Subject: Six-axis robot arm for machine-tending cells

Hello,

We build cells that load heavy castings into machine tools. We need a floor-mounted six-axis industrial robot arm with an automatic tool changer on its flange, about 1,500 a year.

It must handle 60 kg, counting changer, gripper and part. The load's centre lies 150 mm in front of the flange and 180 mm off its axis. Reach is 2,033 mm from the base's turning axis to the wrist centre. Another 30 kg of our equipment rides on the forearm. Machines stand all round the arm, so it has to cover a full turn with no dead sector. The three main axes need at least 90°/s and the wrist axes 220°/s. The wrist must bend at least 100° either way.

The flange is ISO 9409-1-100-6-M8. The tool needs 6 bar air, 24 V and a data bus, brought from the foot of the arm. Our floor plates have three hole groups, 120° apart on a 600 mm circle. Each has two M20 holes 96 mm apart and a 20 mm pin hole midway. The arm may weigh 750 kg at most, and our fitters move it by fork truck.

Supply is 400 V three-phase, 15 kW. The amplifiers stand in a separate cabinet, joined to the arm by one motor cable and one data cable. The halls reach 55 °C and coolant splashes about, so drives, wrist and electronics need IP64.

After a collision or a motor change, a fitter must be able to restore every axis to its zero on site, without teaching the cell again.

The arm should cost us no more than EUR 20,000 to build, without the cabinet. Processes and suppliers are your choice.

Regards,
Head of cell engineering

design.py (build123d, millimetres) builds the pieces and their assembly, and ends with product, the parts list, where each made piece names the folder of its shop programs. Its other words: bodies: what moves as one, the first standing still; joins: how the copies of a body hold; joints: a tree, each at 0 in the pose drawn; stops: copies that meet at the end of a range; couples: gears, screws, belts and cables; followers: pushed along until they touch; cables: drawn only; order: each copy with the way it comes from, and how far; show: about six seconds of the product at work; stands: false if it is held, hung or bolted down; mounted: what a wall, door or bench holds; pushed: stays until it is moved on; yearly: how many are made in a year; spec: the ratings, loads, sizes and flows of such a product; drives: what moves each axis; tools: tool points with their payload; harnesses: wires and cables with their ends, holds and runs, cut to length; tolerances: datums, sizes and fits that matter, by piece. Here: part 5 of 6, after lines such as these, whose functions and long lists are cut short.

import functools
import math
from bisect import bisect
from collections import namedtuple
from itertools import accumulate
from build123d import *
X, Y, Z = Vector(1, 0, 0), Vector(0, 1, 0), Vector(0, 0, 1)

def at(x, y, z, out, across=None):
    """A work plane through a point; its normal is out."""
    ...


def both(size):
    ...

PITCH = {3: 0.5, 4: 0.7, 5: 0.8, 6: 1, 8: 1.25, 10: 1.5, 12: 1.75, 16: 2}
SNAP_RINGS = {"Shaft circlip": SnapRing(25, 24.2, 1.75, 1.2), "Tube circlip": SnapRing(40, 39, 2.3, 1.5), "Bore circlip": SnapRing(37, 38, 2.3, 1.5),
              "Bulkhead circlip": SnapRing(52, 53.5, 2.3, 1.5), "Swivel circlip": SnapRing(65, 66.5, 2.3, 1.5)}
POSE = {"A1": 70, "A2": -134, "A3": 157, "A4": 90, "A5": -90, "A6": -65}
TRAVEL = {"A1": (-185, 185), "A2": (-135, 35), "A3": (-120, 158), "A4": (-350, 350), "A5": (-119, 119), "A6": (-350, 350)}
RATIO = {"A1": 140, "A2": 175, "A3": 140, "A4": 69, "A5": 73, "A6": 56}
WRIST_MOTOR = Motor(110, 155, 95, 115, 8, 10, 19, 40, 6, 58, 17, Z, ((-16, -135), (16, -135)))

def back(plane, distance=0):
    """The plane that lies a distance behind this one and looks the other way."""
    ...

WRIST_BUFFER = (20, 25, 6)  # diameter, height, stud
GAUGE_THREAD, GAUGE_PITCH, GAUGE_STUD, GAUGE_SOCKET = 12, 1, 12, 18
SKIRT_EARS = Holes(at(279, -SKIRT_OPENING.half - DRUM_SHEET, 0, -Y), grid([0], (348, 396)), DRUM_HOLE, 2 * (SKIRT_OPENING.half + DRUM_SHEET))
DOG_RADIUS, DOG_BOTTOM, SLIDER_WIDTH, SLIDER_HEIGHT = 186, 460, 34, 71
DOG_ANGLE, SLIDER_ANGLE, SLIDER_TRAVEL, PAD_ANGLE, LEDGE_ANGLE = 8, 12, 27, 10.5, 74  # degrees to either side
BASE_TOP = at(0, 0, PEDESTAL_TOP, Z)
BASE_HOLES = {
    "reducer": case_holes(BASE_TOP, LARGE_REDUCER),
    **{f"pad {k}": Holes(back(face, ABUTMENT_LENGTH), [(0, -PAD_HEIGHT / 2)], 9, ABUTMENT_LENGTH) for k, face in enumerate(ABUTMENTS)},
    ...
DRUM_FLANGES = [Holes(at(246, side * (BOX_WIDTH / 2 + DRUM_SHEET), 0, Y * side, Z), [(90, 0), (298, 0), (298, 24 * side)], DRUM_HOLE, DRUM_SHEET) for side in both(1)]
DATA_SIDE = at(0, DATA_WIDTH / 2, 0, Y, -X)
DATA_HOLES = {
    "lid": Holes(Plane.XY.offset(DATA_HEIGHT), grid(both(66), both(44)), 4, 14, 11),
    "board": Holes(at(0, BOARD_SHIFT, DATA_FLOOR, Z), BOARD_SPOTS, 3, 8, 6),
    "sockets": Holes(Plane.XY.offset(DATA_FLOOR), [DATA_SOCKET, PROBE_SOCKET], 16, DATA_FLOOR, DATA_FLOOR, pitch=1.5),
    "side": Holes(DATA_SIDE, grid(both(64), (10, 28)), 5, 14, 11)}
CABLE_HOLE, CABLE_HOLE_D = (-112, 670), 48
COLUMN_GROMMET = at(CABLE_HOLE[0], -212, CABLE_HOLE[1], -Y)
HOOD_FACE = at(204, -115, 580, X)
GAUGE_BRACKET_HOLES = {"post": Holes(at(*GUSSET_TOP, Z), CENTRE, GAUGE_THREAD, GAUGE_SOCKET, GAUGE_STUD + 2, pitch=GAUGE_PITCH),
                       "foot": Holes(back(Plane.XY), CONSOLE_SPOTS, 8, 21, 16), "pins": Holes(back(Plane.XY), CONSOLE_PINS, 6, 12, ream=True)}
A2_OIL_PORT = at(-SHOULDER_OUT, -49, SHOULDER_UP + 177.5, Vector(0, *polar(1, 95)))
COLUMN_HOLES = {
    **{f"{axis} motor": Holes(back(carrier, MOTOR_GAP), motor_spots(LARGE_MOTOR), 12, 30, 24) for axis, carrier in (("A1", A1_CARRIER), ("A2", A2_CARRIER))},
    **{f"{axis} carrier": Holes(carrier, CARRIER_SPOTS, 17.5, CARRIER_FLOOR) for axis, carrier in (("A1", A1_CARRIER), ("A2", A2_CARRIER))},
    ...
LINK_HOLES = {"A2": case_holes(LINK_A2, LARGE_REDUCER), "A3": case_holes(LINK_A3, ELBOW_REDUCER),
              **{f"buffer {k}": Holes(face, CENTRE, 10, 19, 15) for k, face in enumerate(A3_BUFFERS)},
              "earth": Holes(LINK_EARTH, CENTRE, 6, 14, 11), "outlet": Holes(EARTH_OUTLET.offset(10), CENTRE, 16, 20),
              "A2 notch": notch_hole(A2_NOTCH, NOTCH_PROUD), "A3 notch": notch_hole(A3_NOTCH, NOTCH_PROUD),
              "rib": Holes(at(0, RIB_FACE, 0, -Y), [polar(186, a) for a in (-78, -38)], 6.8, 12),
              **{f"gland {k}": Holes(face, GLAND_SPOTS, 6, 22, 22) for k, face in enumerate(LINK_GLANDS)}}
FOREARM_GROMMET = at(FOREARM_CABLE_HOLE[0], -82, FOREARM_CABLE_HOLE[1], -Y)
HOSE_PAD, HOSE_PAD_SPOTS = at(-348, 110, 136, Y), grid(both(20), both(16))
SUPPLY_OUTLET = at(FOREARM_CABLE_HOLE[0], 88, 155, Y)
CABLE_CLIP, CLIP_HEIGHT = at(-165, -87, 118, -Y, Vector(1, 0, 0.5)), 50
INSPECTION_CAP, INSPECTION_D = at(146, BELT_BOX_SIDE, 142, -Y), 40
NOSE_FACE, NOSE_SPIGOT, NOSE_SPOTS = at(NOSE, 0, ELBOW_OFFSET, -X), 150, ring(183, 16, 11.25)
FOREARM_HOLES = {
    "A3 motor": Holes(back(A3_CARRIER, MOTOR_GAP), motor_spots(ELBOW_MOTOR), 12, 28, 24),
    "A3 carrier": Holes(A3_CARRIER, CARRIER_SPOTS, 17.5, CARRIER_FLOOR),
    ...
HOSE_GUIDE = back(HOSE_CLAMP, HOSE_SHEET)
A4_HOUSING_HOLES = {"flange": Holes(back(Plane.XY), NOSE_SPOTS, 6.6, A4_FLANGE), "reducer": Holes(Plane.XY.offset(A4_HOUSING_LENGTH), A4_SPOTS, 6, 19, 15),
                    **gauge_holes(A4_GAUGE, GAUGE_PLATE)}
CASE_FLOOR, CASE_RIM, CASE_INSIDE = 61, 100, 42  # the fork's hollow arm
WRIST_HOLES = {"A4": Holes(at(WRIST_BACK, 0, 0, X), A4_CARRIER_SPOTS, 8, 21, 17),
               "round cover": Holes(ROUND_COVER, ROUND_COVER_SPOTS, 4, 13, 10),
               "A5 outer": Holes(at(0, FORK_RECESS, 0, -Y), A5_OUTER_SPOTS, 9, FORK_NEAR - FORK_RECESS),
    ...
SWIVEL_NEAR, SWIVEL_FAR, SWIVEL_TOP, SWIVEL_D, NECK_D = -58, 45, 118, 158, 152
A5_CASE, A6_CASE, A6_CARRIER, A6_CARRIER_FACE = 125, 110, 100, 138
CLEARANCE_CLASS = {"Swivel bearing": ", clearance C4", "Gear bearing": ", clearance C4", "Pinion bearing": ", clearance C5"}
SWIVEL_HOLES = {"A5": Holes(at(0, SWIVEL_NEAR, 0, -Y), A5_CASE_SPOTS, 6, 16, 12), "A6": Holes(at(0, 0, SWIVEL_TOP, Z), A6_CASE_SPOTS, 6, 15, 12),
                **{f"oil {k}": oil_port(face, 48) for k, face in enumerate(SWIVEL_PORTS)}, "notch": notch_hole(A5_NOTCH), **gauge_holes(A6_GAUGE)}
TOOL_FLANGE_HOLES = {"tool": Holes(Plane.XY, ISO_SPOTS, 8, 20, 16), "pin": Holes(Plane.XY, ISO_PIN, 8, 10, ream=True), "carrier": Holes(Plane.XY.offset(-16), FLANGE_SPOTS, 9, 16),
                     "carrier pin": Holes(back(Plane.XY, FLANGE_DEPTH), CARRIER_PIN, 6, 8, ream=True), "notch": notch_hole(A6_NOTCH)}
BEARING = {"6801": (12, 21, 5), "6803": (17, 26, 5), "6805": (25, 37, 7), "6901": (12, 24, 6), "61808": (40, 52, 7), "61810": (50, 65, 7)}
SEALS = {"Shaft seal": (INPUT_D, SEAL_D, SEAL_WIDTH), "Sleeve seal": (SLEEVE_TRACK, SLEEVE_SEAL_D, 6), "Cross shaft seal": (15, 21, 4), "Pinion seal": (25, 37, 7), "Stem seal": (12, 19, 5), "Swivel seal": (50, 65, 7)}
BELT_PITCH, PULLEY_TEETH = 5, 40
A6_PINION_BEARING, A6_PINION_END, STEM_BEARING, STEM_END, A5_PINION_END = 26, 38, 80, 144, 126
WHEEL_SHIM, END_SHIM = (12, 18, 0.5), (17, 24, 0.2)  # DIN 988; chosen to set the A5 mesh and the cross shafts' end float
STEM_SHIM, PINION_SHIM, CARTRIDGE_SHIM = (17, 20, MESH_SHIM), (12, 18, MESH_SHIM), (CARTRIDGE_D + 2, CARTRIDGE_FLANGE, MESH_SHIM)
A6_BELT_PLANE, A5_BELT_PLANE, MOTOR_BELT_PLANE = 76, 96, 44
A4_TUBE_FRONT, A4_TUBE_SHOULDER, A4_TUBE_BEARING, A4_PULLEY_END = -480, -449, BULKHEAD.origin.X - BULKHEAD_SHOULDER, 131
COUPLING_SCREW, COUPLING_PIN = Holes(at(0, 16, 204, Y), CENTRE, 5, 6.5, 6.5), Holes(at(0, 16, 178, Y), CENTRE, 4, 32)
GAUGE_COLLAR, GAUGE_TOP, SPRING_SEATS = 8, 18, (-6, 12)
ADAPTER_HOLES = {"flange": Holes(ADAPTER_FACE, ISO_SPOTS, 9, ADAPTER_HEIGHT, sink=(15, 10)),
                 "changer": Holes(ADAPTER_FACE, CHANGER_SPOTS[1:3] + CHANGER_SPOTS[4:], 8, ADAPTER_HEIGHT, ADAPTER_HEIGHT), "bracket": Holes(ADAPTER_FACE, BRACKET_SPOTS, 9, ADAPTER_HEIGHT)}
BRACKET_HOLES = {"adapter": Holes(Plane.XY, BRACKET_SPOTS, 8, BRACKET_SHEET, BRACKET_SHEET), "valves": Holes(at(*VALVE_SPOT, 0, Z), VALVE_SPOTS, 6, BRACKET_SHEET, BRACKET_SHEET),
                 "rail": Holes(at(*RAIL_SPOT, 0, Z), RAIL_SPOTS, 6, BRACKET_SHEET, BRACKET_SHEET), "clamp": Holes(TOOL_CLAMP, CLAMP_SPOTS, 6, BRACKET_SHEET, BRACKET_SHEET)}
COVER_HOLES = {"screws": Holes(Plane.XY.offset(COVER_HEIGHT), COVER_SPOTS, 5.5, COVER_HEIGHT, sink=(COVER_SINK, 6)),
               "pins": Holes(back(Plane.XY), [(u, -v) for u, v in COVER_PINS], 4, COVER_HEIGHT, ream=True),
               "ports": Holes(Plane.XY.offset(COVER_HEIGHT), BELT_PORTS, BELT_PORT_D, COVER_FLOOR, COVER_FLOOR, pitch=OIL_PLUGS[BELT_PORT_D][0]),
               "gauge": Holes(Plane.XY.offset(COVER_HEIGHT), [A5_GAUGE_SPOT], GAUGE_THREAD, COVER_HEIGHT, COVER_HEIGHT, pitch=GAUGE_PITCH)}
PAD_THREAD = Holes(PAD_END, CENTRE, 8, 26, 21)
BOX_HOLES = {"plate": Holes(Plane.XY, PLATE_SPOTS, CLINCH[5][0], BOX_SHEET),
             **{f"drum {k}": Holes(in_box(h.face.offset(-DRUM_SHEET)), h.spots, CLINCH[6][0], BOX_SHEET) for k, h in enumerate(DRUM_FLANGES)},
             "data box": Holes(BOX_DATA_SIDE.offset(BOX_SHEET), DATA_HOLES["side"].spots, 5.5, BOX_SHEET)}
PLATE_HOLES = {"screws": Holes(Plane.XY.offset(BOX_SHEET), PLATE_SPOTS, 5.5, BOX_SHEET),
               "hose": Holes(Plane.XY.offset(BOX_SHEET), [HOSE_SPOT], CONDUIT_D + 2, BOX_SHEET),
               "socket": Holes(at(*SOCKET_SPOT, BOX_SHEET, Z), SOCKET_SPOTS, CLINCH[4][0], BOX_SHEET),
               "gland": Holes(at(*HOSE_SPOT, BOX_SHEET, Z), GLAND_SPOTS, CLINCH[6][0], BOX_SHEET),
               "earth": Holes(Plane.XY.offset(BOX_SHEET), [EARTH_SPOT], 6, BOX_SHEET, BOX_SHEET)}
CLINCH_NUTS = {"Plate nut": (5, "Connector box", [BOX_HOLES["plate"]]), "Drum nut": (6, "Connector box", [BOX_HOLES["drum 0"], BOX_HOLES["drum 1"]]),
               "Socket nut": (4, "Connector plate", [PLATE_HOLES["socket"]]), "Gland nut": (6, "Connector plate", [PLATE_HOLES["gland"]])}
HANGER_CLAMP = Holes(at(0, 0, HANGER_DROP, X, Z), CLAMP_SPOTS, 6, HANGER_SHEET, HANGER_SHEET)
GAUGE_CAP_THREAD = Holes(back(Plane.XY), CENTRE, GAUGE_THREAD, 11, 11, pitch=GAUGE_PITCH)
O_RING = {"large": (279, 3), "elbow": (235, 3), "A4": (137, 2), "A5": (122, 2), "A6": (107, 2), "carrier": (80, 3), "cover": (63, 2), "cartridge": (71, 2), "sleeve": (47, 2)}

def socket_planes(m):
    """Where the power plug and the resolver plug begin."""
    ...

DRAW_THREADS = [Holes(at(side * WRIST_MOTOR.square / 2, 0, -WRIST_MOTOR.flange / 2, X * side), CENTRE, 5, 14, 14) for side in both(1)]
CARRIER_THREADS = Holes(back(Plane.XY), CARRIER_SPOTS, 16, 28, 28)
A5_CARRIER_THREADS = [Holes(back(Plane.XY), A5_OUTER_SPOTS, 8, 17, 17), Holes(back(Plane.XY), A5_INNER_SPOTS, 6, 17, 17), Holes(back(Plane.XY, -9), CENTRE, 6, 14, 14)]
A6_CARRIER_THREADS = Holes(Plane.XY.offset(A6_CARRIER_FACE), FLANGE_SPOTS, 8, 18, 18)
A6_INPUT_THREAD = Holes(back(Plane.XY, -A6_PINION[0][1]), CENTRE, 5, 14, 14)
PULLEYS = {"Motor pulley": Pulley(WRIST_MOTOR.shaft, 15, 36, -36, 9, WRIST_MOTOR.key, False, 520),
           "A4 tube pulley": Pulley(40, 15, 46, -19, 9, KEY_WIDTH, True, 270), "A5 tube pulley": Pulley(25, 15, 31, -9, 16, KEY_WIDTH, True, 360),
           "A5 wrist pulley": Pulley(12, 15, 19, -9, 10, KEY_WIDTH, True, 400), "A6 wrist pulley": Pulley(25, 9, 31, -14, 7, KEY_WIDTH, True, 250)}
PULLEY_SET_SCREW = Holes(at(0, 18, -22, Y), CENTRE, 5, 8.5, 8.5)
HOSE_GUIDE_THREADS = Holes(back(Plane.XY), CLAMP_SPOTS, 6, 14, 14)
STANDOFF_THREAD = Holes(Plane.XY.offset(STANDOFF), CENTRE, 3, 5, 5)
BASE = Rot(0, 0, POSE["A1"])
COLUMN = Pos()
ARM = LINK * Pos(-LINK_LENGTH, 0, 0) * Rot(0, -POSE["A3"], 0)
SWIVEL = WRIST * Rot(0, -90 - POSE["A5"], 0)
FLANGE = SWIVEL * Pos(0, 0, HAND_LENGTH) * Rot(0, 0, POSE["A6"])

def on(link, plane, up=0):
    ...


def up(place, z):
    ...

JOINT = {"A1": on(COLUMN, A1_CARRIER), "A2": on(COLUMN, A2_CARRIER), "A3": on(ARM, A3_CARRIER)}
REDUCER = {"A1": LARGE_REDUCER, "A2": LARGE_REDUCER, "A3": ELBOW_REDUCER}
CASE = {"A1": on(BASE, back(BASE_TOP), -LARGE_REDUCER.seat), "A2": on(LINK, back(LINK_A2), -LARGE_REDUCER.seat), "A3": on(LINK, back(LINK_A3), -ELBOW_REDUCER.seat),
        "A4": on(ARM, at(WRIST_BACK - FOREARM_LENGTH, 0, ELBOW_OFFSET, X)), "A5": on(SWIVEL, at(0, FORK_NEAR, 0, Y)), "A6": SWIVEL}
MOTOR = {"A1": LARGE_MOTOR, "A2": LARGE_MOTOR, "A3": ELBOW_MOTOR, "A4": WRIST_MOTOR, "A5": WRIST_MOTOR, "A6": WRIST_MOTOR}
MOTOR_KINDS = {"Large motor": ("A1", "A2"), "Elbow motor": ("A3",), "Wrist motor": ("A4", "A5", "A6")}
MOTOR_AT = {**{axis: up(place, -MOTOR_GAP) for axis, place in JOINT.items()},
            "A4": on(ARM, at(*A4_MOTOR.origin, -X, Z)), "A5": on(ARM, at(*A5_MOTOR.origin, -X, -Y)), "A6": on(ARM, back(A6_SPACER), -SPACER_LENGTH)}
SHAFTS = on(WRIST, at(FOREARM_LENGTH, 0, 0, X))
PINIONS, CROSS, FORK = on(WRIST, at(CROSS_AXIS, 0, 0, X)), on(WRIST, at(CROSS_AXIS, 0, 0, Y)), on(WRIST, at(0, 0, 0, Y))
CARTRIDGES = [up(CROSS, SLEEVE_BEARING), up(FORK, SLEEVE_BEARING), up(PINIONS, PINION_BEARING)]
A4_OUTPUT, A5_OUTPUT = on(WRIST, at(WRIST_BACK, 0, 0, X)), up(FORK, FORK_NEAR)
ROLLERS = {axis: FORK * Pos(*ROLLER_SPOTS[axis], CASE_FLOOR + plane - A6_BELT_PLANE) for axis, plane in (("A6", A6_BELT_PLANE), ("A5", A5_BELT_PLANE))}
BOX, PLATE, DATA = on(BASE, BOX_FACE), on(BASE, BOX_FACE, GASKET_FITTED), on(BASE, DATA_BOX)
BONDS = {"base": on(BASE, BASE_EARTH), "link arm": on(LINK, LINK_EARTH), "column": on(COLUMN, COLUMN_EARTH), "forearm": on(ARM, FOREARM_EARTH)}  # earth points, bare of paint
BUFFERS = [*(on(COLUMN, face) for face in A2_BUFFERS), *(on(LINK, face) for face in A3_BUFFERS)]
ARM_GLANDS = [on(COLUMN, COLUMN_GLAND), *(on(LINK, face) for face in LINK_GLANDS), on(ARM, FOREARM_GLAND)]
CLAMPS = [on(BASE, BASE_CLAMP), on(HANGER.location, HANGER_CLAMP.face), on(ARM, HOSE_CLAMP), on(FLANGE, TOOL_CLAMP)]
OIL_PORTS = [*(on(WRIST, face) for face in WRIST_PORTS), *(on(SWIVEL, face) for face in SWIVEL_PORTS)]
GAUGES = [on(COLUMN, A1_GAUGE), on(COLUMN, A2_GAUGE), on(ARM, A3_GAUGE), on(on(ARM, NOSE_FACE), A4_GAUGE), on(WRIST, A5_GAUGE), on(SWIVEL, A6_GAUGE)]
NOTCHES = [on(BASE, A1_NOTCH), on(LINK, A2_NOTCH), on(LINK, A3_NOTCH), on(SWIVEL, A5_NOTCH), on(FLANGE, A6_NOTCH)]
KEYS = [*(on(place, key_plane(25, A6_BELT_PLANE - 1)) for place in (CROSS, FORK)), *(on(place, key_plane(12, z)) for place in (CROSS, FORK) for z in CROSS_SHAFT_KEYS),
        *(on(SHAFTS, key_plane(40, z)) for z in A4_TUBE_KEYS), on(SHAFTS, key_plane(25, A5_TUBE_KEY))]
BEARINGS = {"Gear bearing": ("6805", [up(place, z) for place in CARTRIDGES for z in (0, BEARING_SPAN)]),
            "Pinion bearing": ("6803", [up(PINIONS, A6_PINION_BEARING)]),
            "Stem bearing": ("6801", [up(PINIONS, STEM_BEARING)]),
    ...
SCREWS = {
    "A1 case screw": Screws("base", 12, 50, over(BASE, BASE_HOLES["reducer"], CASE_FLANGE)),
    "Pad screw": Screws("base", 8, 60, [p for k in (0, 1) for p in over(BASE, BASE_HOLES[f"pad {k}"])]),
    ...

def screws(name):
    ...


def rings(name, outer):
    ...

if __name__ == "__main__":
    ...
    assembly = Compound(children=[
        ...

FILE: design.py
        *rings("Cross shaft bearing", False),  # Cross shaft bearing inner
        *rings("Cross shaft bearing", True),  # Cross shaft bearing outer
        *rings("Swivel bearing", False),  # Swivel bearing inner
        *rings("Swivel bearing", True),  # Swivel bearing outer
        *rings("A4 tube bearing", False),  # A4 tube bearing inner
        *rings("A4 tube bearing", True),  # A4 tube bearing outer
        *rings("A5 tube bearing", False),  # A5 tube bearing inner
        *rings("A5 tube bearing", True),  # A5 tube bearing outer
        *screws("A1 case screw"),  # A1 case screw
        *screws("Pad screw"),  # Pad screw
        *screws("Guide screw"),  # Guide screw
        *screws("Drum flange screw"),  # Drum flange screw
        *screws("Gauge bracket screw"),  # Gauge bracket screw
        *screws("Base clamp screw"),  # Base clamp screw
        *screws("Drum screw"),  # Drum screw
        *screws("Box screw"),  # Box screw
        *screws("Plate screw"),  # Plate screw
        *screws("Socket screw"),  # Socket screw
        *screws("Hose gland screw"),  # Hose gland screw
        *screws("Earth screw"),  # Earth screw
        *screws("Base earth screw"),  # Base earth screw
        *screws("Link arm earth screw"),  # Link arm earth screw
        *screws("Column earth screw"),  # Column earth screw
        *screws("Forearm earth screw"),  # Forearm earth screw
        *screws("Data box screw"),  # Data box screw
        *screws("Board screw"),  # Board screw
        *screws("Lid screw"),  # Lid screw
        *screws("A1 carrier screw"),  # A1 carrier screw
        *screws("A2 carrier screw"),  # A2 carrier screw
        *screws("A1 motor screw"),  # A1 motor screw
        *screws("A2 motor screw"),  # A2 motor screw
        *screws("Skirt screw, thread lock"),  # Skirt screw, thread lock
        *screws("Riser screw"),  # Riser screw
        *screws("Hanger screw, thread lock"),  # Hanger screw, thread lock
        *screws("Hanger clamp screw"),  # Hanger clamp screw
        *screws("Column gland screw"),  # Column gland screw
        *screws("Hood screw"),  # Hood screw
        *screws("Skirt seam screw"),  # Skirt seam screw
        *screws("A2 case screw"),  # A2 case screw
        *screws("A3 case screw"),  # A3 case screw
        *screws("Link gland screw"),  # Link gland screw
        *screws("A3 carrier screw"),  # A3 carrier screw
        *screws("A3 motor screw"),  # A3 motor screw
        *screws("A4 motor screw"),  # A4 motor screw
        *screws("A5 motor screw"),  # A5 motor screw
        *screws("A6 motor screw"),  # A6 motor screw
        *screws("Draw screw"),  # Draw screw
        *screws("Gauge plate screw"),  # Gauge plate screw
        *screws("Forearm gland screw"),  # Forearm gland screw
        *screws("Hose bracket screw"),  # Hose bracket screw
        *screws("Hose clamp screw"),  # Hose clamp screw
        *screws("Nose screw"),  # Nose screw
        *screws("A4 case screw"),  # A4 case screw
        *screws("A4 carrier screw"),  # A4 carrier screw
        *screws("Fork screw"),  # Fork screw
        *screws("Inner fork screw"),  # Inner fork screw
        *screws("Plug screw"),  # Plug screw
        *screws("Cartridge screw"),  # Cartridge screw
        *screws("Round cover screw"),  # Round cover screw
        *screws("Belt cover screw"),  # Belt cover screw
        *screws("A6 roller screw"),  # A6 roller screw
        *screws("A5 roller screw"),  # A5 roller screw
        *screws("A5 case screw"),  # A5 case screw
        *screws("A6 case screw"),  # A6 case screw
        *screws("Pinion screw, thread lock"),  # Pinion screw, thread lock
        *screws("Coupling screw"),  # Coupling screw
        *screws("A4 pulley screw"),  # A4 pulley screw
        *screws("A5 pulley screw"),  # A5 pulley screw
        *screws("Flange screw"),  # Flange screw
        *screws("Adapter screw"),  # Adapter screw
        *screws("Changer screw"),  # Changer screw
        *screws("Bracket screw"),  # Bracket screw
        *screws("Valve screw"),  # Valve screw
        *screws("Rail screw"),  # Rail screw
        *screws("Tool clamp screw"),  # Tool clamp screw
    ])


# ================================================================ the product
def point(place, x=0, y=0, z=0):
    return [round(v, 4) for v in (place * Pos(x, y, z)).position]


def way(place, x=0, y=0, z=1):
    return [round(v, 7) for v in ((place * Pos(x, y, z)).position - place.position).normalized()]


def one(*names):
    return [f"{name}-1" for name in names]


def copies(name, *numbers):
    return [f"{name}-{k}" for k in numbers or range(1, len(SCREWS[name].places) + 1)]


def bearing(name, k=1):
    return [f"{name} inner-{k}", f"{name} outer-{k}"]


def motor_copy(axis, part):
    return next(f"{kind} {part}-{axes.index(axis) + 1}" for kind, axes in MOTOR_KINDS.items() if axis in axes)


def stator(axis):
    name, _, k = motor_copy(axis, "bearing").rpartition("-")
    return [motor_copy(axis, part) for part in ("stator", "brake", "resolver")] + copies(name, 2 * int(k) - 1, 2 * int(k))


def motor_plugs(axis):
    k = 2 * ((int(axis[1]) - 1) % 3)
    return copies(f"M{MOTOR[axis].plug} plug", k + 1, k + 2)


def reducer_case(axis):
    return one(f"{axis} reducer case") + (copies(f"{axis} main bearing", 1, 2) if axis in REDUCER else [])


def gauge(k):
    """Pin, upper clip, spring, cartridge, lower clip and cap of an axis."""
    pin = "Long gauge pin-1" if k == 5 else f"Gauge pin-{min(k, 5)}"
    return [pin, f"Gauge clip-{2 * k}", f"Gauge spring-{k}", f"Gauge cartridge-{k}", f"Gauge clip-{2 * k - 1}", f"Gauge cap-{k}"]


def threads(*patterns):
    return [{"male": False, "d": h.d, "pitch": h.pitch or PITCH[h.d], "from": point(h.face.location, u, v), "to": point(h.face.location, u, v, -h.tap)} for h in patterns if h.tap for u, v in h.spots]


def stud(d, length, pitch=None):
    return [{"male": True, "d": d, "pitch": pitch or PITCH[d], "from": [0, 0, 0], "to": [0, 0, -length]}]


ORANGE, BLACK = "#e8681a paint", "#1b1b1d paint"
IRON, CAST_ALUMINIUM, ALUMINIUM = "ductile iron", "aluminium A356", "aluminium 6061-T6"  # the foundry ages the A356 to T6
SHEET, STEEL, ALLOY_STEEL, GEAR_STEEL = "steel DC01", "steel C45", "alloy steel 42CrMo4", "case-hardening steel 16MnCr5"
SPRINGY_SHEET, FREE_CUTTING = "structural steel S355", "free-cutting steel 11SMnPb30"
GAUGE_STUD_THREAD = stud(GAUGE_THREAD, GAUGE_STUD, GAUGE_PITCH)
MADE = {
    "Base": (IRON, ORANGE, threads(*BASE_HOLES.values())), "Column": (IRON, ORANGE, threads(*COLUMN_HOLES.values())),
    "Link arm": (CAST_ALUMINIUM, ORANGE, threads(*LINK_HOLES.values())), "Forearm": (CAST_ALUMINIUM, ORANGE, threads(*FOREARM_HOLES.values())),
    "A4 housing": (CAST_ALUMINIUM, ORANGE, threads(*A4_HOUSING_HOLES.values())), "Wrist body": (CAST_ALUMINIUM, ORANGE, threads(*WRIST_HOLES.values())),
    "Swivel housing": (CAST_ALUMINIUM, ORANGE, threads(*SWIVEL_HOLES.values())),
    "Belt cover": (ALUMINIUM, ORANGE, threads(*COVER_HOLES.values())), "Round cover": (ALUMINIUM, ORANGE, []), "Centring plug": (STEEL, ORANGE, []), "Motor spacer": (ALUMINIUM, ORANGE, []),
    "Tool flange": (ALLOY_STEEL, "blackened steel", threads(*TOOL_FLANGE_HOLES.values())),
    "Drum": (SPRINGY_SHEET, BLACK, []), "Skirt": (SPRINGY_SHEET, BLACK, []), "Cable hood": (SHEET, BLACK, []),
    "Connector box": (SHEET, BLACK, threads(*BOX_HOLES.values())), "Connector plate": (SHEET, "zinc steel", threads(*PLATE_HOLES.values())),
    "Data box": (ALUMINIUM, "aluminium", threads(*DATA_HOLES.values())), "Data box lid": ("aluminium 5052-H32", "aluminium", []), "Resolver board": ("FR4", "green plastic", []),
    "Conduit hanger": ("mild steel S235", "zinc steel", threads(HANGER_CLAMP)),
    "Trailing stop": (ALLOY_STEEL, "blackened steel", []), "Stop pad": ("TPU", "black plastic", threads(PAD_THREAD)),  # 60 Shore D
    "Gauge cartridge": (FREE_CUTTING, "zinc steel", [*GAUGE_STUD_THREAD, {**GAUGE_STUD_THREAD[0], "from": [0, 0, GAUGE_COLLAR], "to": [0, 0, GAUGE_TOP]}]),
    "Gauge post": (FREE_CUTTING, "blackened steel", GAUGE_STUD_THREAD), "Gauge bracket": ("mild steel S235", BLACK, threads(*GAUGE_BRACKET_HOLES.values())),
    "Gauge plate": ("mild steel S235", "zinc steel", []), "Gauge spring": ("spring steel", "bright steel", []),
    **{name: (STEEL, "blackened steel", []) for name in ("Gauge pin", "Long gauge pin", "Notch pin", "Notch ring", "Clamp ring")},
    **{name: (ALLOY_STEEL, "bright steel", []) for name in ("A4 drive tube", "A5 drive tube", "A6 drive shaft", "A6 coupling", "Cross shaft")},
    **{name: (GEAR_STEEL, "grey steel", []) for name in ("A5 pinion", "A5 wheel", "A6 pinion", "A6 stem pinion", "A6 sleeve gear")},
    **{name: (STEEL, "bright steel", []) for name in ("Sleeve cartridge", "Pinion cartridge", "Bearing spacer")},
    "Tool adapter": (ALUMINIUM, "#8a4a2a paint", threads(*ADAPTER_HOLES.values())), "Tool bracket": ("mild steel S235", BLACK, threads(*BRACKET_HOLES.values())), "Guard bar": (ALUMINIUM, "aluminium", []),
    "Lid gasket": ("rubber NBR", "black rubber", []), "Stop guide": ("mild steel S235", "zinc steel", []), "Hose bracket": ("aluminium 5052-H32", BLACK, []),
    "Cartridge shim": ("stainless steel 304", "bright steel", []), "Box roof": (SHEET, BLACK, []), "Box floor": (SHEET, BLACK, []), "Plate gasket": ("rubber NBR", "black rubber", [])}


def bought(name, material, finish, grams, **more):
    return {"bought": name, "material": material, "finish": finish, "grams": grams, **more}


def motor_pieces(kind, name, kilograms):
    m = MOTOR[MOTOR_KINDS[kind][0]]
    sockets = [{"male": True, "d": m.plug, "pitch": 1, "from": point(s.location), "to": point(s.location, z=10)} for s in socket_planes(m)]
    sockets += threads(*DRAW_THREADS) if m == WRIST_MOTOR else []
    return {f"{kind} stator": bought(name, "steel", "#2a2a2c paint", 700 * kilograms, threads=sockets), f"{kind} rotor": bought(name, "steel", "bright steel", 210 * kilograms),
            f"{kind} bearing": bought(name, "steel", "bright steel", 8 * kilograms), f"{kind} brake": bought(name, "steel", "grey steel", 66 * kilograms),
            f"{kind} resolver": bought(name, "steel", "copper", 8 * kilograms)}


def reducer_pieces(axis, rating, case, carrier, shaft, carrier_threads=(), input_threads=(), finish="grey steel"):
    name = f"cycloidal reducer with main bearings, filled and sealed, {RATIO[axis]} to 1, {rating}"
    return {f"{axis} reducer case": bought(name, "alloy steel", finish, case), f"{axis} reducer carrier": bought(name, "alloy steel", "grey steel", carrier, threads=threads(*carrier_threads)),
            f"{axis} reducer input": bought(name, "alloy steel", "bright steel", shaft, threads=threads(*input_threads)),
            **({f"{axis} main bearing": bought(name, "bearing steel", "bright steel", 1500)} if axis in REDUCER else {})}


RING_GRAMS = {"Gear bearing": (8, 14), "Pinion bearing": (3, 5), "Swivel bearing": (15, 26), "A4 tube bearing": (15, 26)}


def bearing_piece(name, outer):
    size = BEARINGS[name][0]
    if name not in RING_GRAMS:
        return {"bought": f"BEARING {size}"}
    return bought("thin section ball bearing {} x {} x {}, sealed".format(*BEARING[size]) + CLEARANCE_CLASS.get(name, ""), "bearing steel", "bright steel", RING_GRAMS[name][outer])


CHANGER = "robot tool changer, robot side, 150 kg, with air and signal modules"
PIECES = {
    **{name: {"folder": name.lower().replace(" ", "_"), "material": material, "finish": finish, **({"threads": cut} if cut else {})} for name, (material, finish, cut) in MADE.items()},
    **motor_pieces("Large motor", "AC servomotor 400 V 4.5 kW 3000 rpm, 24 N m at stall, with 24 V brake 32 N m and resolver", 26),
    **motor_pieces("Elbow motor", "AC servomotor 400 V 3 kW 3000 rpm, 16 N m at stall, with 24 V brake 22 N m and resolver", 19),
    **motor_pieces("Wrist motor", "AC servomotor 400 V 1.3 kW 3000 rpm, 4.5 N m at stall, with 24 V brake 6 N m and resolver, slotted flange", 6),
    **reducer_pieces("A1", "3136 N m, 325 across", 14000, 26000, 1500, [CARRIER_THREADS]),
    **reducer_pieces("A2", "3400 N m, 325 across", 14000, 26000, 1500, [CARRIER_THREADS]),
    **reducer_pieces("A3", "1570 N m, 280 across", 8500, 14000, 1300, [CARRIER_THREADS]),
    **reducer_pieces("A4", "270 N m, hollow, 172 across", 3000, 3300, 400, finish=ORANGE),
    **reducer_pieces("A5", "270 N m, 156 across", 1700, 2700, 70, A5_CARRIER_THREADS, finish=ORANGE),
    **reducer_pieces("A6", "140 N m, 152 across", 1700, 1600, 200, [A6_CARRIER_THREADS], [A6_INPUT_THREAD], finish=ORANGE),
    **{f"{axis} O-ring": {"bought": "ORING {}x{}".format(*O_RING[size])} for axis, size in zip(RATIO, ("large", "large", "elbow", "A4", "A5", "A6"))},
    **{f"{size.title()} O-ring": {"bought": "ORING {}x{}".format(*O_RING[size])} for size in ("carrier", "cover", "cartridge", "sleeve")},
    **{name: bought("rotary shaft seal {} x {} x {}, FKM".format(*size), "rubber FKM", "black rubber", round((size[1] ** 2 - size[0] ** 2) * size[2] / 1000, 1)) for name, size in SEALS.items()},
    "Wrist seal": bought("V-ring seal V-120A for a 115 to 125 shaft, FKM", "rubber FKM", "black rubber", 28),
    "Oil plug": bought("taper screw plug DIN906 M10x1, steel, hexagon socket 5", "steel", "zinc steel", 4, threads=stud(10, 8, 1)),
    **{name: bought("taper screw plug DIN906 M22x1.5, steel, hexagon socket 10", "steel", "zinc steel", 26, threads=stud(22, 10, 1.5)) for name in ("Shoulder oil plug", "Belt port plug")},
    "Gauge cap": bought("protective screw cap M12 x 1", "brass", "nickel", 11, threads=threads(GAUGE_CAP_THREAD)), "Gauge clip": {"bought": "DIN6799 3.2"},
    "Skirt nut": {"bought": "ISO4032 M6"},
    **{name: bought("shim ring DIN 988 {} x {} x {}".format(*size), "steel", "bright steel", grams) for name, size, grams in (("Wheel shim", WHEEL_SHIM, 0.6), ("Pinion shim", PINION_SHIM, 0.6), ("End shim", END_SHIM, 0.4))},
    "Stem shim": bought("precision shim ring {} x {} x {}".format(*STEM_SHIM), "steel", "bright steel", 0.3),
    "Coupling pin": bought("spring pin ISO 8752 4 x 30", "spring steel", "blackened spring steel", 1.9),
    **{f"M{size} plug": bought(f"M{size} round plug, screened", "brass", "nickel", grams, threads=[{"male": False, "d": size, "pitch": 1, "from": [0, 0, 0], "to": [0, 0, 11]}]) for size, grams in ((23, 110), (17, 55))},
    **{name: bought(f"timing pulley HTD 5M, {PULLEY_TEETH} teeth, {p.belt} mm belt, bore {p.bore}, keyway", "steel", "blackened steel", p.grams) for name, p in PULLEYS.items()},
    **{name: bought(f"timing belt HTD 5M, {width} wide, endless, {length} long", "rubber", "black rubber", grams, flexible=True)
       for name, length, width, grams in (("Motor belt", 440, 15, 23), ("A5 wrist belt", 685, 15, 35), ("A6 wrist belt", 685, 9, 21))},
    **{f"Tension {part}": bought("belt tension roller 30 x 17 on ball bearings, with eccentric bush", "steel", "bright steel", 45) for part in ("eccentric", "roller")},
    "Roller spacer": bought("spacer sleeve 5.3 x 14 x 20", "steel", "zinc steel", 21),
    **{f"{name} {part}": bearing_piece(name, outer) for name in BEARINGS for outer, part in enumerate(("inner", "outer"))},
    **{name: bought(f"snap ring without lugs {'SW' if r.root < r.seat else 'SB'} {r.seat}, {r.section} x {r.thickness}", "spring steel", "blackened spring steel", round(r.seat * r.section * r.thickness / 41, 1))
       for name, r in SNAP_RINGS.items()},
    "Key": bought("parallel key DIN 6885 A 4 x 4 x 12", "steel", "bright steel", 1.4),
    "Gauge bracket dowel": {"bought": "ISO2338 6x24"}, "Cover dowel": {"bought": "ISO2338 4x12"}, "Flange dowel": {"bought": "ISO2338 6x16"}, "Tool dowel": {"bought": "ISO2338 8x32"}, "Earth nut": {"bought": "ISO4032 M6"},
    **{name: {"bought": f"CLINCH M{d}"} for name, (d, _, _) in CLINCH_NUTS.items()},
    "Pinion washer": bought("large washer ISO 7093 M5", "steel", "zinc steel", 1.5),
    "Standoff": bought("hexagon standoff M3 x 6, male and female", "brass", "nickel", 1.2, threads=stud(3, 5) + threads(STANDOFF_THREAD)),
    "Buffer": bought("polyurethane stop buffer 45 x 35 on a steel plate, stud M10", "rubber", "black rubber", 100, threads=stud(10, 12)),
    "Wrist buffer": bought("polyurethane stop buffer {} x {} on a steel plate, stud M{}".format(*WRIST_BUFFER), "rubber", "black rubber", 16, threads=stud(6, 12)),
    "Inspection cap": bought("rubber hole plug for a 40 hole", "rubber", "black rubber", 14),
    **{f"{name} grommet": bought(f"rubber cable grommet for a {hole} hole", "rubber", "black rubber", hole // 4) for name, hole in (("Column", CABLE_HOLE_D), ("Earth", LINK_HOLES["outlet"].d))},
    "Forearm grommet": bought("split rubber sealing grommet for a 58 hole and a size 28 conduit", "rubber", "black rubber", 28),
    "Supply grommet": bought("split rubber sealing grommet for a 25 hole and two lines of 6 and 4.8", "rubber", "black rubber", 9),

    "Roof seal": bought("rubber edge seal for 3 sheet, U section, 155 long", "rubber", "black rubber", 6),
    "Cable entry grommet": bought("slit rubber grommet for six cables of 4 to 5, for a 104 x 16 window", "rubber", "black rubber", 38),
    "Earth toothed washer": bought("toothed lock washer DIN 6798 A M6", "spring steel", "zinc steel", 0.4),
    "Large gland": bought("flanged conduit gland, size 36", "PA6", "black plastic", 35), "Gland": bought("flanged conduit gland, size 28", "PA6", "black plastic", 30),
    "Loop gland": bought("flanged conduit gland, size 30", "PA6", "black plastic", 32), "Swivel gland": bought("flanged conduit gland, size 30, in which the conduit turns", "PA6", "black plastic", 36),
    "Conduit clamp": bought("conduit clamp, size 36", "PA6", "black plastic", 60),
    "Hose guide": bought("sliding holder for a size 36 conduit, with flared mouths and two M6 inserts", "PA6", "black plastic", 65, threads=threads(HOSE_GUIDE_THREADS)),
    "Hose end": bought("end piece for a protective hose, with a push-in air fitting and an M8 socket", "PA6", "black plastic", 70),
    "Cable clip": bought("cable clamp 37 on a post, stud M8", "steel", "zinc steel", 55, threads=stud(8, 8)),
    "Motor socket": bought("modular heavy-duty socket, size 24 B, 500 V, 9 contacts 40 A and 24 contacts 16 A, leading earth with earth rail, flange gasket, sealed back shell with an angled cable gland", "aluminium", "grey paint", 450),
    "Panel socket": bought("M12 panel socket with leads, thread M16 x 1.5", "brass", "nickel", 22, threads=stud(16, 12, 1.5)),
    "Tool changer": bought(CHANGER, "aluminium", "#d9b411 paint", 1700), "Changer lock": bought(CHANGER, "steel", "bright steel", 600),
    "Changer air module": bought(CHANGER, "aluminium", "aluminium", 500), "Changer signal module": bought(CHANGER, "aluminium", "aluminium", 150),
    "Valve terminal": bought("pneumatic valve terminal, 7 stations", "aluminium", "#4a4c50 paint", 1300),
    **{name: {"bought": f"{s.standard} M{s.d}x{s.length}"} for name, s in SCREWS.items()}}
PIECES["Motor pulley"]["threads"] = threads(PULLEY_SET_SCREW)
for painted in ("Nose screw", "A4 case screw", "Fork screw", "Inner fork screw", "Plug screw", "Round cover screw", "Belt cover screw", "A6 case screw"):
    PIECES[painted]["finish"] = ORANGE

BODIES = {
    "base": one("Base"),
    "trailing stop": one("Trailing stop"),
    "column": one("Column", "Column grommet", "Skirt", "Shoulder oil plug", "Conduit hanger", "Cable hood", "Gland", "A1 reducer carrier", "A2 reducer carrier") + ["Loop gland-1", "Conduit clamp-2", "Earth toothed washer-4"]
    + gauge(1) + gauge(2) + copies("Skirt nut", 1, 2) + copies("Buffer", 1, 2) + copies("Shaft seal", 1, 2) + copies("Carrier O-ring", 1, 2) + [c for axis in ("A1", "A2") for c in stator(axis) + motor_plugs(axis)],
    "link arm": one("Link arm", "Earth grommet", "A2 O-ring", "A3 O-ring") + reducer_case("A2") + reducer_case("A3") + copies("Buffer", 3, 4) + copies("Swivel gland", 1, 2) + copies("Notch pin", 2, 3) + ["Earth toothed washer-3"],
    "forearm": one("Forearm", "Forearm grommet", "Supply grommet", "Inspection cap", "Cable clip", "Hose end", "Hose bracket", "Hose guide", "A3 reducer carrier", "Clamp ring", "Motor spacer", "Bulkhead circlip", "A4 housing", "A4 reducer case", "A4 O-ring", "A4 tube bearing outer", "A5 tube bearing outer")
    + ["Shaft seal-3", "Carrier O-ring-3", "Loop gland-2", "Conduit clamp-3", "Earth toothed washer-5"] + gauge(3) + gauge(4) + copies("Gauge plate", 1, 2) + copies("Motor belt", 1, 2) + [c for axis in ("A3", "A4", "A5", "A6") for c in stator(axis) + motor_plugs(axis)],
    "wrist": one("Wrist body", "A4 reducer carrier", "Notch ring", "Wrist seal", "Round cover", "Belt cover", "Pinion cartridge", "A5 wrist belt", "A6 wrist belt", "A5 reducer carrier", "Centring plug", "Swivel bearing inner")
    + one("Cartridge O-ring", "Roller spacer", "Pinion seal") + [c for name in ("Tension eccentric", "Wrist buffer", "Cover O-ring", "Sleeve O-ring", "Sleeve seal", "Oil plug", "End shim") for c in copies(name, 1, 2)]
    + copies("Cartridge shim", 1, 2) + copies("Belt port plug", 1, 2) + copies("Cover dowel", 1, 2) + copies("Sleeve cartridge", 1, 2) + copies("Bore circlip", 1, 2, 3) + copies("Gear bearing outer", *range(1, 7)) + copies("Cross shaft bearing outer", 1, 2, 3) + gauge(5),
    "swivel": one("Swivel housing", "A5 reducer case", "A5 O-ring", "A6 reducer case", "A6 O-ring", "Swivel bearing outer", "Swivel circlip", "Swivel seal") + copies("Oil plug", 3, 4) + gauge(6) + ["Notch pin-4"],
    "flange": one("Tool flange", "A6 reducer carrier", "Flange dowel", "Tool dowel", "Tool adapter", "Tool bracket", "Tool changer", "Changer lock", "Changer air module", "Changer signal module", "Valve terminal", "Guard bar")
    + ["Conduit clamp-4", "Notch pin-5"],
    **{f"{axis} rotor": [motor_copy(axis, "rotor"), f"{axis} reducer input-1"] for axis in REDUCER},
    "A4 rotor": [motor_copy("A4", "rotor"), "Motor pulley-1"],
    "A4 tube": one("A4 drive tube", "A4 reducer input", "A4 tube pulley", "Tube circlip", "A4 tube bearing inner") + copies("Key", 7, 8),
    "A5 rotor": [motor_copy("A5", "rotor"), "Motor pulley-2"],
    "A5 tube": one("A5 drive tube", "A5 pinion", "A5 tube pulley", "A5 tube bearing inner", "Pinion bearing outer", "Stem bearing outer", "Stem seal") + ["Key-9", "Bearing spacer-3", "Shaft circlip-3"] + copies("Gear bearing inner", 5, 6),
    "A5 cross shaft": one("Cross shaft", "A5 wheel", "A5 wrist pulley") + copies("Key", 3, 4) + copies("Cross shaft bearing inner", 1, 2) + copies("Wheel shim", 1, 2),
    "A5 input": ["Cross shaft-2", "A5 reducer input-1", "A5 wrist pulley-2", "Cross shaft bearing inner-3"] + copies("Key", 5, 6),
    "A6 rotor": [motor_copy("A6", "rotor")] + one("A6 coupling", "A6 drive shaft", "Coupling pin", "A6 stem pinion", "Stem shim", "Pinion bearing inner", "Stem bearing inner"),
    **{name: [f"{piece}-{k}" for piece in ("A6 sleeve gear", "A6 wrist pulley", "Key", "Bearing spacer", "Shaft circlip", "Cross shaft seal")] + copies("Gear bearing inner", 2 * k - 1, 2 * k) for k, name in ((1, "A6 cross sleeve"), (2, "A6 fork sleeve"))},
    **{f"{axis} roller": [f"Tension roller-{k}"] for k, axis in enumerate(ROLLERS, 1)},
    "A6 input": ["A6 reducer input-1", "A6 pinion-1", "Pinion shim-1", "Pinion washer-1"]}
for screw_name, screw_set in SCREWS.items():
    BODIES[screw_set.body] += copies(screw_name)

KEYED = ["A6 sleeve gear-1", "A6 sleeve gear-2", "Cross shaft-1", "Cross shaft-1", "Cross shaft-2", "Cross shaft-2", "A4 drive tube-1", "A4 drive tube-1", "A5 drive tube-1"]
# Keys (P9 seats), dowels (m6), the spring pin and clinch nuts are drawn at their nominal sizes, without their interference
JOINS = [
    *([f"Key-{k}", shaft, "press"] for k, shaft in enumerate(KEYED, 1)),
    *([f"Shaft seal-{k}", housing, "press"] for k, housing in enumerate(one("Column", "Column", "Forearm"), 1)),
    *([f"Gear bearing inner-{2 * k - j}", gear, "press"] for k, gear in enumerate(KEYED[:2] + one("A5 pinion"), 1) for j in (0, 1)),
    *([f"Shaft circlip-{k}", gear, "snap"] for k, gear in enumerate(KEYED[:2] + one("A5 pinion"), 1)),
    *([f"Bore circlip-{k}", cartridge, "snap"] for k, cartridge in enumerate(copies("Sleeve cartridge", 1, 2) + one("Pinion cartridge"), 1)),
    *([f"Gear bearing outer-{2 * k - j}", cartridge, "press"] for k, cartridge in enumerate(copies("Sleeve cartridge", 1, 2) + one("Pinion cartridge"), 1) for j in (0, 1)),
    *([f"Notch pin-{k}", host, "press"] for k, host in enumerate(one("Gauge post", "Link arm", "Link arm", "Swivel housing", "Tool flange"), 1)),
    *([gauge(k)[clip], gauge(k)[0], "snap"] for k in range(1, 7) for clip in (1, 4)),
    *([f"{seal}-{k}", f"{seat}-{k}", "press"] for seal, seat in (("Sleeve seal", "Sleeve cartridge"), ("Cross shaft seal", "A6 sleeve gear")) for k in (1, 2)),
    *(one(a, b) + ["press"] for a, b in (("Pinion bearing inner", "A6 stem pinion"), ("Stem bearing inner", "A6 stem pinion"), ("Pinion bearing outer", "A5 pinion"), ("Stem seal", "A5 pinion"),
                                         ("Pinion seal", "Pinion cartridge"), ("Swivel seal", "Swivel housing"), ("Coupling pin", "A6 coupling"), ("Flange dowel", "Tool flange"))),
    *([f"{dowel}-{k}", host, "press"] for dowel, host in (("Cover dowel", "Wrist body-1"), ("Gauge bracket dowel", "Base-1")) for k in (1, 2)),
    *(one(sheet, "Connector box") + ["weld"] for sheet in ("Box roof", "Box floor")),
    *([f"Cross shaft bearing inner-{k}", shaft, "press"] for k, shaft in enumerate(KEYED[2:5], 1)),
    *(one(a, b) + ["press"] for a, b in (("A4 tube bearing inner", "A4 drive tube"), ("A5 tube bearing inner", "A5 drive tube"), ("Swivel bearing outer", "Swivel housing"),
                                         ("Tool dowel", "Tool flange"), ("Wrist seal", "Wrist body"), ("Inspection cap", "Forearm"), ("Column grommet", "Column"), ("Forearm grommet", "Forearm"),
                                         ("Earth grommet", "Link arm"), ("Supply grommet", "Forearm"), ("Cable entry grommet", "Connector box"), ("Roof seal", "Box roof"))),
    ["Hose end-1", "Conduit clamp-3", "clamp"],
    *([f"{name}-{k}", f"{sheet}-1", "press"] for name, (_, sheet, patterns) in CLINCH_NUTS.items() for k in range(1, sum(len(h.spots) for h in patterns) + 1)),
    ["Bulkhead circlip-1", "Forearm-1", "snap"], ["Swivel circlip-1", "Swivel housing-1", "snap"], ["Tube circlip-1", "A4 drive tube-1", "snap"]]


def hinge(name, fixed, moving, place, sense=1):
    limits = {"range": [end - POSE[name] for end in TRAVEL[name]]} if name in TRAVEL else {}
    return {"name": name, "type": "hinge", "on": fixed, "moves": moving, "at": point(place), "axis": way(place, z=sense), **limits}


# The ranges are the controller's; the trailing stop of A1 and the buffers of A2, A3 and A5 are met 1 to 2 degrees beyond them.
# The A5 tube and the A6 rotor also run in bearings of the forearm, and the A6 fork sleeve runs in those of the wrist
JOINTS = [
    hinge("A1", "base", "column", JOINT["A1"]), hinge("A2", "column", "link arm", JOINT["A2"], -1), hinge("A3", "link arm", "forearm", JOINT["A3"], -1),
    hinge("A4", "forearm", "wrist", A4_OUTPUT), hinge("A5", "wrist", "swivel", FORK, -1), hinge("A6", "swivel", "flange", up(SWIVEL, A6_CARRIER_FACE)),
    {**hinge("trailing stop", "base", "trailing stop", on(BASE, back(BASE_TOP, SLIDER_HEIGHT / 2))), "range": list(both(SLIDER_TRAVEL))},
    *(hinge(name, fixed, name, place) for name, fixed, place in (
        ("A1 rotor", "column", MOTOR_AT["A1"]), ("A2 rotor", "column", MOTOR_AT["A2"]), ("A3 rotor", "forearm", MOTOR_AT["A3"]),
        ("A4 rotor", "forearm", MOTOR_AT["A4"]), ("A4 tube", "forearm", up(SHAFTS, A4_TUBE_BEARING)),
        ("A5 rotor", "forearm", MOTOR_AT["A5"]), ("A5 tube", "wrist", CARTRIDGES[2]), ("A5 cross shaft", "wrist", CROSS), ("A5 input", "wrist", FORK),
        ("A6 rotor", "wrist", up(PINIONS, A6_PINION_BEARING)), ("A6 cross sleeve", "wrist", CARTRIDGES[0]), ("A6 fork sleeve", "swivel", CARTRIDGES[1]), ("A6 input", "swivel", up(SWIVEL, SWIVEL_TOP)),
        *((f"{axis} roller", "wrist", up(place, A6_BELT_PLANE - CASE_FLOOR)) for axis, place in ROLLERS.items())))]
# A4 also adds its turns to the A5 and A6 trains, and A5 to the A6 train; the controller makes up for these
COUPLES = [
    *({"follows": follower, "drive": axis, "ratio": -RATIO[axis], "between": one(f"{axis} reducer input", f"{axis} reducer {'case' if axis in ('A2', 'A5') else 'carrier'}"), "unit": True}
      for axis, follower in zip(RATIO, ("A1 rotor", "A2 rotor", "A3 rotor", "A4 tube", "A5 input", "A6 input"))),
    {"follows": "A4 rotor", "drive": "A4 tube", "between": ["Motor pulley-1", "A4 tube pulley-1"], "belt": "Motor belt-1"},
    {"follows": "A5 cross shaft", "drive": "A5 input", "between": copies("A5 wrist pulley", 1, 2), "belt": "A5 wrist belt-1"},
    {"follows": "A5 tube", "drive": "A5 cross shaft", "ratio": 1, "between": one("A5 pinion", "A5 wheel")},
    {"follows": "A5 rotor", "drive": "A5 tube", "between": ["Motor pulley-2", "A5 tube pulley-1"], "belt": "Motor belt-2"},
    {"follows": "A6 fork sleeve", "drive": "A6 input", "ratio": -1, "between": ["A6 sleeve gear-2", "A6 pinion-1"]},
    {"follows": "A6 cross sleeve", "drive": "A6 fork sleeve", "between": copies("A6 wrist pulley", 1, 2), "belt": "A6 wrist belt-1"},
    *({"follows": f"{axis} roller", "drive": drive, "between": [f"Tension roller-{k}", f"{axis} wrist pulley-2"], "belt": f"{axis} wrist belt-1", "crossed": True}
      for k, axis, drive in ((1, "A6", "A6 fork sleeve"), (2, "A5", "A5 input"))),
    {"follows": "A6 rotor", "drive": "A6 cross sleeve", "ratio": -1, "between": one("A6 stem pinion", "A6 sleeve gear")}]
# rated and peak torque in N m, degrees a second
RATINGS = {"A1": (2700, 6000, 128), "A2": (3400, 7800, 102), "A3": (1570, 3200, 128), "A4": (260, 520, 260), "A5": (260, 520, 245), "A6": (140, 260, 322)}
TURNS_WITH = {"A5": {"with": "A4"}, "A6": {"with": "A4"}}  # the A6 motor turns with A5 too


# ---------------------------------------------------------------- order of assembly
def put(names, place=None, travel=60):
    """A step: the copies come from the side the place's z points to, or from the other side if the travel is negative."""
    names = [names] if isinstance(names, str) else names
    return {"put": names, **({"from": way(place, z=travel), "travel": abs(travel)} if place else {})}


def fasten(name, *numbers, travel=None, aside=None):
    """Screws go straight in; aside: the move that first brings them over their holes."""
    s = SCREWS[name]
    step = put(copies(name, *numbers), s.places[numbers[0] - 1 if numbers else 0], travel or s.length + 2)
    return {"put": step["put"], "path": [[v * step["travel"] for v in step["from"]], [v * 150 for v in aside]]} if aside else step


def group(name, place, travel, *steps):
    return [{"group": name, "steps": list(steps)}, put("@" + name, place, travel)]


def reducer_steps(axis, travel, *more):
    return group(f"{axis} reducer", CASE[axis], travel, put(reducer_case(axis) + one(f"{axis} reducer carrier", f"{axis} reducer input")), put(f"{axis} O-ring-1", CASE[axis], -travel), *more)


def motor_steps(axis, hub=None, *more, travel=80):
    parts, place = stator(axis) + [motor_copy(axis, "rotor")], MOTOR_AT[axis]
    steps = group(f"{axis} motor", place, -travel, put(parts), put(hub, place), *more) if hub else [put(parts, place, -travel)]
    return [*steps, fasten(f"{axis} motor screw", travel=MOTOR[axis].length + 80)]


def cartridge_steps(k, cartridge, gear, *seals):
    place = CARTRIDGES[k - 1]
    return [put(cartridge), *(put(seal, place, -40) for seal in seals), put(bearing("Gear bearing", 2 * k - 1), place), put(f"Bearing spacer-{k}", place), put(bearing("Gear bearing", 2 * k), place),
            put(f"Bore circlip-{k}", place), put(gear, place, -120)]


def sleeve_steps(k):
    return [put(f"Cartridge shim-{k}", FORK),
            *group(f"sleeve {k}", CARTRIDGES[k - 1], 100, *cartridge_steps(k, f"Sleeve cartridge-{k}", f"A6 sleeve gear-{k}", f"Sleeve seal-{k}", f"Sleeve O-ring-{k}"), put(f"Key-{k}", KEYS[k - 1], 10)),
            fasten("Cartridge screw", *range(4 * k - 3, 4 * k + 1))]


def belt_steps(axis):
    return group(f"{axis} wrist belt", FORK, 60, put(f"{axis} wrist pulley-1"), put(f"{axis} wrist pulley-2", FORK), {"put": [f"{axis} wrist belt-1"], "in_place": "threaded"})


def roller_step(k):
    return put([f"Tension eccentric-{k}", f"Tension roller-{k}"], FORK)


def gauge_steps(k):
    (pin, upper, spring, cartridge, lower, cap), place = gauge(k), GAUGES[k - 1]
    side = on(place, Plane.YZ)
    plate = [put(f"Gauge plate-{k - 2}", place, 15), fasten("Gauge plate screw", k - 2)] if k in (3, 4) else []
    return plate + group(f"gauge {k}", place, 75 if k == 5 else 30, put(pin), put(upper, side, -10), put(spring, place, -100), put(cartridge, place, -100), put(lower, side, -10), put(cap, place, 15))


def earth_steps(link):
    return [put(f"Earth toothed washer-{list(BONDS).index(link) + 2}", BONDS[link], 15), fasten(f"{link.capitalize()} earth screw")]


def notch_step(k):
    return put(f"Notch pin-{k}", NOTCHES[k - 1], 12)


SWIVEL_STEPS = [put("Swivel housing-1"), *reducer_steps("A5", -60), fasten("A5 case screw"), put(bearing("Swivel bearing"), FORK), put("Swivel circlip-1", FORK), put("Swivel seal-1", FORK), notch_step(4)]
# Both bearings are pressed onto the stem while its gear stands on the anvil. The A5 pinion is warmed to 80 degrees C, which opens its seat by 0.018, and takes them without force
STEM_STEPS = [put("A6 stem pinion-1"), put("Stem shim-1", PINIONS, 125), put(bearing("Pinion bearing"), PINIONS, 125), put(bearing("Stem bearing"), PINIONS, 70)]
WRIST_STEPS = [
    put("Wrist body-1"), put(copies("Cover dowel", 1, 2), FORK), put(copies("Wrist buffer", 1, 2), PINIONS, -240), put("Wrist seal-1", A4_OUTPUT),
    *group("pinions", PINIONS, 80, *cartridge_steps(3, "Pinion cartridge-1", "A5 pinion-1", "Cover O-ring-2"), put("Shaft circlip-3", PINIONS, 70), put("Pinion seal-1", PINIONS, 70), put("Stem seal-1", PINIONS, -80),
           *group("stem pinion", PINIONS, -140, *STEM_STEPS), put("Cartridge O-ring-1", PINIONS, 90)),
    *group("A4 reducer", A4_OUTPUT, 80, put(one("A4 reducer case", "A4 reducer carrier", "A4 reducer input")), put("A4 O-ring-1", A4_OUTPUT), put("A4 housing-1", A4_OUTPUT), fasten("A4 case screw")),
    put("Notch ring-1", A4_OUTPUT), fasten("A4 carrier screw"), *sleeve_steps(1),
    *group("cross shaft", CROSS, -220, put("Cross shaft-1"), put("Wheel shim-1", CROSS, -40), put("Key-3", KEYS[2], 10), put("A5 wheel-1", CROSS, -40), put("Wheel shim-2", CROSS, -20),
           put(bearing("Cross shaft bearing", 1), CROSS, -20)),
    put("Cross shaft seal-1", CROSS, 40), put("Key-4", KEYS[3], 10),
    *group("round cover", CROSS, -60, put("Round cover-1"), put("Cover O-ring-1", CROSS)), fasten("Round cover screw"),
    *group("swivel", SWIVEL, 180, *SWIVEL_STEPS), put("Centring plug-1", FORK, -40), fasten("Plug screw"), fasten("Fork screw"), fasten("Inner fork screw"), *sleeve_steps(2),
    *group("fork shaft", FORK, 170, put("Cross shaft-2"), put("Key-5", KEYS[4], 10)), put("Cross shaft seal-2", FORK, 40), put("Key-6", KEYS[5], 10),
    *belt_steps("A6"), put(copies("Shaft circlip", 1, 2), FORK), roller_step(1), fasten("A6 roller screw", travel=60), *belt_steps("A5"), put("Roller spacer-1", FORK), roller_step(2),
    *(put(bearing("Cross shaft bearing", k), FORK) for k in (2, 3)), put(copies("End shim", 1, 2), FORK), put("Belt cover-1", FORK), fasten("Belt cover screw"),
    fasten("A5 roller screw", travel=70), put(copies("Belt port plug", 1, 2), FORK, 15),
    *reducer_steps("A6", 120, put("Pinion shim-1", SWIVEL, -40), put("A6 pinion-1", SWIVEL, -40), put("Pinion washer-1", SWIVEL, -20), fasten("Pinion screw, thread lock")), fasten("A6 case screw"),
    *group("tool flange", FLANGE, 60, put("Tool flange-1"), put("Flange dowel-1", FLANGE, -20), put("Tool dowel-1", FLANGE, 20), notch_step(5)), fasten("Flange screw"), *gauge_steps(5), *gauge_steps(6),
    *(put(f"Oil plug-{k}", port, 15) for k, port in enumerate(OIL_PORTS, 1))]
# Glands, clamps and the cable entry are split, and are closed round the cable set as it is laid; the earth screws then take their ring terminals.
# Drum and skirt are sprung round the finished cable loop, and come off again for its service with the column in place.
ORDER = [
    put("Base-1"), *reducer_steps("A1", -80), fasten("A1 case screw"), put("Carrier O-ring-1", JOINT["A1"], -20),
    put(copies("Stop pad", 1, 2), BASE), *(fasten("Pad screw", k) for k in (1, 2)), put("Trailing stop-1", BASE), put("Stop guide-1", BASE), fasten("Guide screw"),
    put(copies("Gauge bracket dowel", 1, 2), BASE, 30), put("Gauge bracket-1", BASE, 30), fasten("Gauge bracket screw"), put("Gauge post-1", BASE, 20), notch_step(1),
    put("Conduit clamp-1", BASE), fasten("Base clamp screw"), *earth_steps("base"), put("Drum-1", BASE, 470), *(fasten("Drum screw", k) for k in (1, 2, 3)),
    *group("column", COLUMN, 300, put("Column-1"), put("Gland-1", COLUMN, -90), fasten("Riser screw"),
           put("Conduit hanger-1", COLUMN, -90), fasten("Hanger screw, thread lock"), put("Conduit clamp-2", CLAMPS[1]), fasten("Hanger clamp screw"),
           put("Skirt-1", COLUMN, -200), fasten("Skirt seam screw"), put(copies("Skirt nut", 1, 2), SKIRT_EARS.face.location, -15), *(fasten("Skirt screw, thread lock", k) for k in (1, 2, 3, 4)),
           *gauge_steps(1), *gauge_steps(2), *earth_steps("column"), put("Shoulder oil plug-1", A2_OIL_PORT.location, 15)),
    fasten("A1 carrier screw"), put("Shaft seal-1", JOINT["A1"], -80), *motor_steps("A1"),
    *(put(f"Buffer-{k}", BUFFERS[k - 1], 15) for k in (1, 2)),
    put("Loop gland-1", ARM_GLANDS[0]), fasten("Column gland screw"), put("Column grommet-1", COLUMN_GROMMET.location, 25),
    *group("link arm", JOINT["A2"], 240, put("Link arm-1"), *reducer_steps("A2", -80), fasten("A2 case screw"), *reducer_steps("A3", -80), fasten("A3 case screw"), put(copies("Carrier O-ring", 2, 3), JOINT["A2"], -90),
           *(put(f"Buffer-{k}", BUFFERS[k - 1], 15) for k in (3, 4)), notch_step(2), notch_step(3),
           put(copies("Swivel gland", 1, 2), ARM_GLANDS[1]), fasten("Link gland screw"), *earth_steps("link arm"),
           put("Earth grommet-1", BONDS["link arm"], 20)),
    fasten("A2 carrier screw"), put("Shaft seal-2", JOINT["A2"], -80), *motor_steps("A2"),
    *group("forearm", JOINT["A3"], -220, put("Forearm-1"), *gauge_steps(3), put("Loop gland-2", ARM_GLANDS[3]), fasten("Forearm gland screw"), *earth_steps("forearm"),
           put("Cable clip-1", on(ARM, CABLE_CLIP), 15),
           put("Forearm grommet-1", on(ARM, FOREARM_GROMMET), 25), put("Supply grommet-1", on(ARM, SUPPLY_OUTLET), 20)),
    put("Clamp ring-1", JOINT["A3"], -120), fasten("A3 carrier screw"), put("Shaft seal-3", JOINT["A3"], -80), *motor_steps("A3"),
    *group("wrist", SHAFTS, -40, *WRIST_STEPS), *(fasten("Nose screw", k, aside=way(on(ARM, NOSE_FACE), *spot, 0)) for k, spot in enumerate(NOSE_SPOTS, 1)), *gauge_steps(4),
    put("Hose bracket-1", on(ARM, HOSE_PAD)), fasten("Hose bracket screw"), put("Hose guide-1", on(ARM, HOSE_GUIDE), 20),
    put("Conduit clamp-3", CLAMPS[2]), put("Hose end-1", on(CLAMPS[2], at(0, 0, 0, Y)), 16), fasten("Hose clamp screw"),
    *group("A4 tube", SHAFTS, 700, put("A4 drive tube-1"), put(bearing("A4 tube bearing"), SHAFTS), put(copies("Key", 7, 8), KEYS[6], 10)),
    put("Bulkhead circlip-1", SHAFTS, 100), put("A4 tube pulley-1", SHAFTS, 100), put("Tube circlip-1", SHAFTS, 100), {"put": ["Motor belt-1"], "in_place": "threaded"},
    *group("A5 tube", SHAFTS, 700, put("A5 drive tube-1"), put("Key-9", KEYS[8], 10), put("A5 tube pulley-1", SHAFTS), put(bearing("A5 tube bearing"), SHAFTS)),
    {"put": ["Motor belt-2"], "in_place": "threaded"}, put("Motor spacer-1", SHAFTS),
    *motor_steps("A4", "Motor pulley-1", fasten("A4 pulley screw", travel=50)), *motor_steps("A5", "Motor pulley-2", fasten("A5 pulley screw", travel=50)), *(fasten("Draw screw", k) for k in (1, 2)),
    *motor_steps("A6", "A6 coupling-1", put("A6 drive shaft-1", SHAFTS, -30), put("Coupling pin-1", on(SHAFTS, COUPLING_PIN.face), 35), fasten("Coupling screw", travel=14), travel=800), put("Inspection cap-1", on(ARM, INSPECTION_CAP), 20),
    *group("boxes", BOX, 150, put("Data box-1"), put(copies("Panel socket", 1, 2), DATA, -20), put(copies("Standoff", 1, 2, 3, 4), DATA), put("Resolver board-1", DATA), fasten("Board screw"),
           *group("connector box", on(DATA, DATA_SIDE), 60, put("Connector box-1"), put("Box floor-1", BASE, -10), put("Box roof-1", BASE, 10), put(copies("Plate nut", *range(1, 9)), BOX, -140),
                  *(put(copies("Drum nut", k, k + 1, k + 2), on(BASE, h.face), -10) for k, h in zip((1, 4), DRUM_FLANGES)), put("Roof seal-1", BOX, -70)),
           fasten("Data box screw", aside=way(BOX, z=-1)), put("Cable entry grommet-1", on(DATA, DATA_SIDE))),
    fasten("Box screw", aside=way(BOX)), *(fasten("Drum flange screw", k, k + 1, k + 2) for k in (1, 4)),
    *(put(motor_plugs(axis), on(MOTOR_AT[axis], socket_planes(m)[0]), 14) for axis, m in MOTOR.items()),
    put("Plate gasket-1", BOX, 10),
    *group("connector plate", BOX, 80, put("Connector plate-1"), put(copies("Socket nut", 1, 2, 3, 4) + copies("Gland nut", 1, 2), BOX, -10), put("Motor socket-1", BOX, 70), fasten("Socket screw"), put("Large gland-1", BOX), fasten("Hose gland screw"), fasten("Earth screw"), put("Earth toothed washer-1", BOX, 20), put("Earth nut-1", BOX, 20)),
    fasten("Plate screw"), *(put(name, on(DATA, DATA_SIDE), -110) for name in one("Lid gasket", "Data box lid")), fasten("Lid screw", aside=way(on(DATA, DATA_SIDE), z=-1)),
    put("Cable hood-1", HOOD_FACE.location), fasten("Hood screw"),
    *group("tool", FLANGE, 60, put("Tool bracket-1"), put("Tool adapter-1", FLANGE), fasten("Bracket screw"), put(one("Valve terminal", "Guard bar") + ["Conduit clamp-4"], FLANGE),
           fasten("Valve screw"), fasten("Rail screw"), fasten("Tool clamp screw")),
    fasten("Adapter screw"), put(one("Tool changer", "Changer lock", "Changer air module", "Changer signal module"), FLANGE), fasten("Changer screw")]
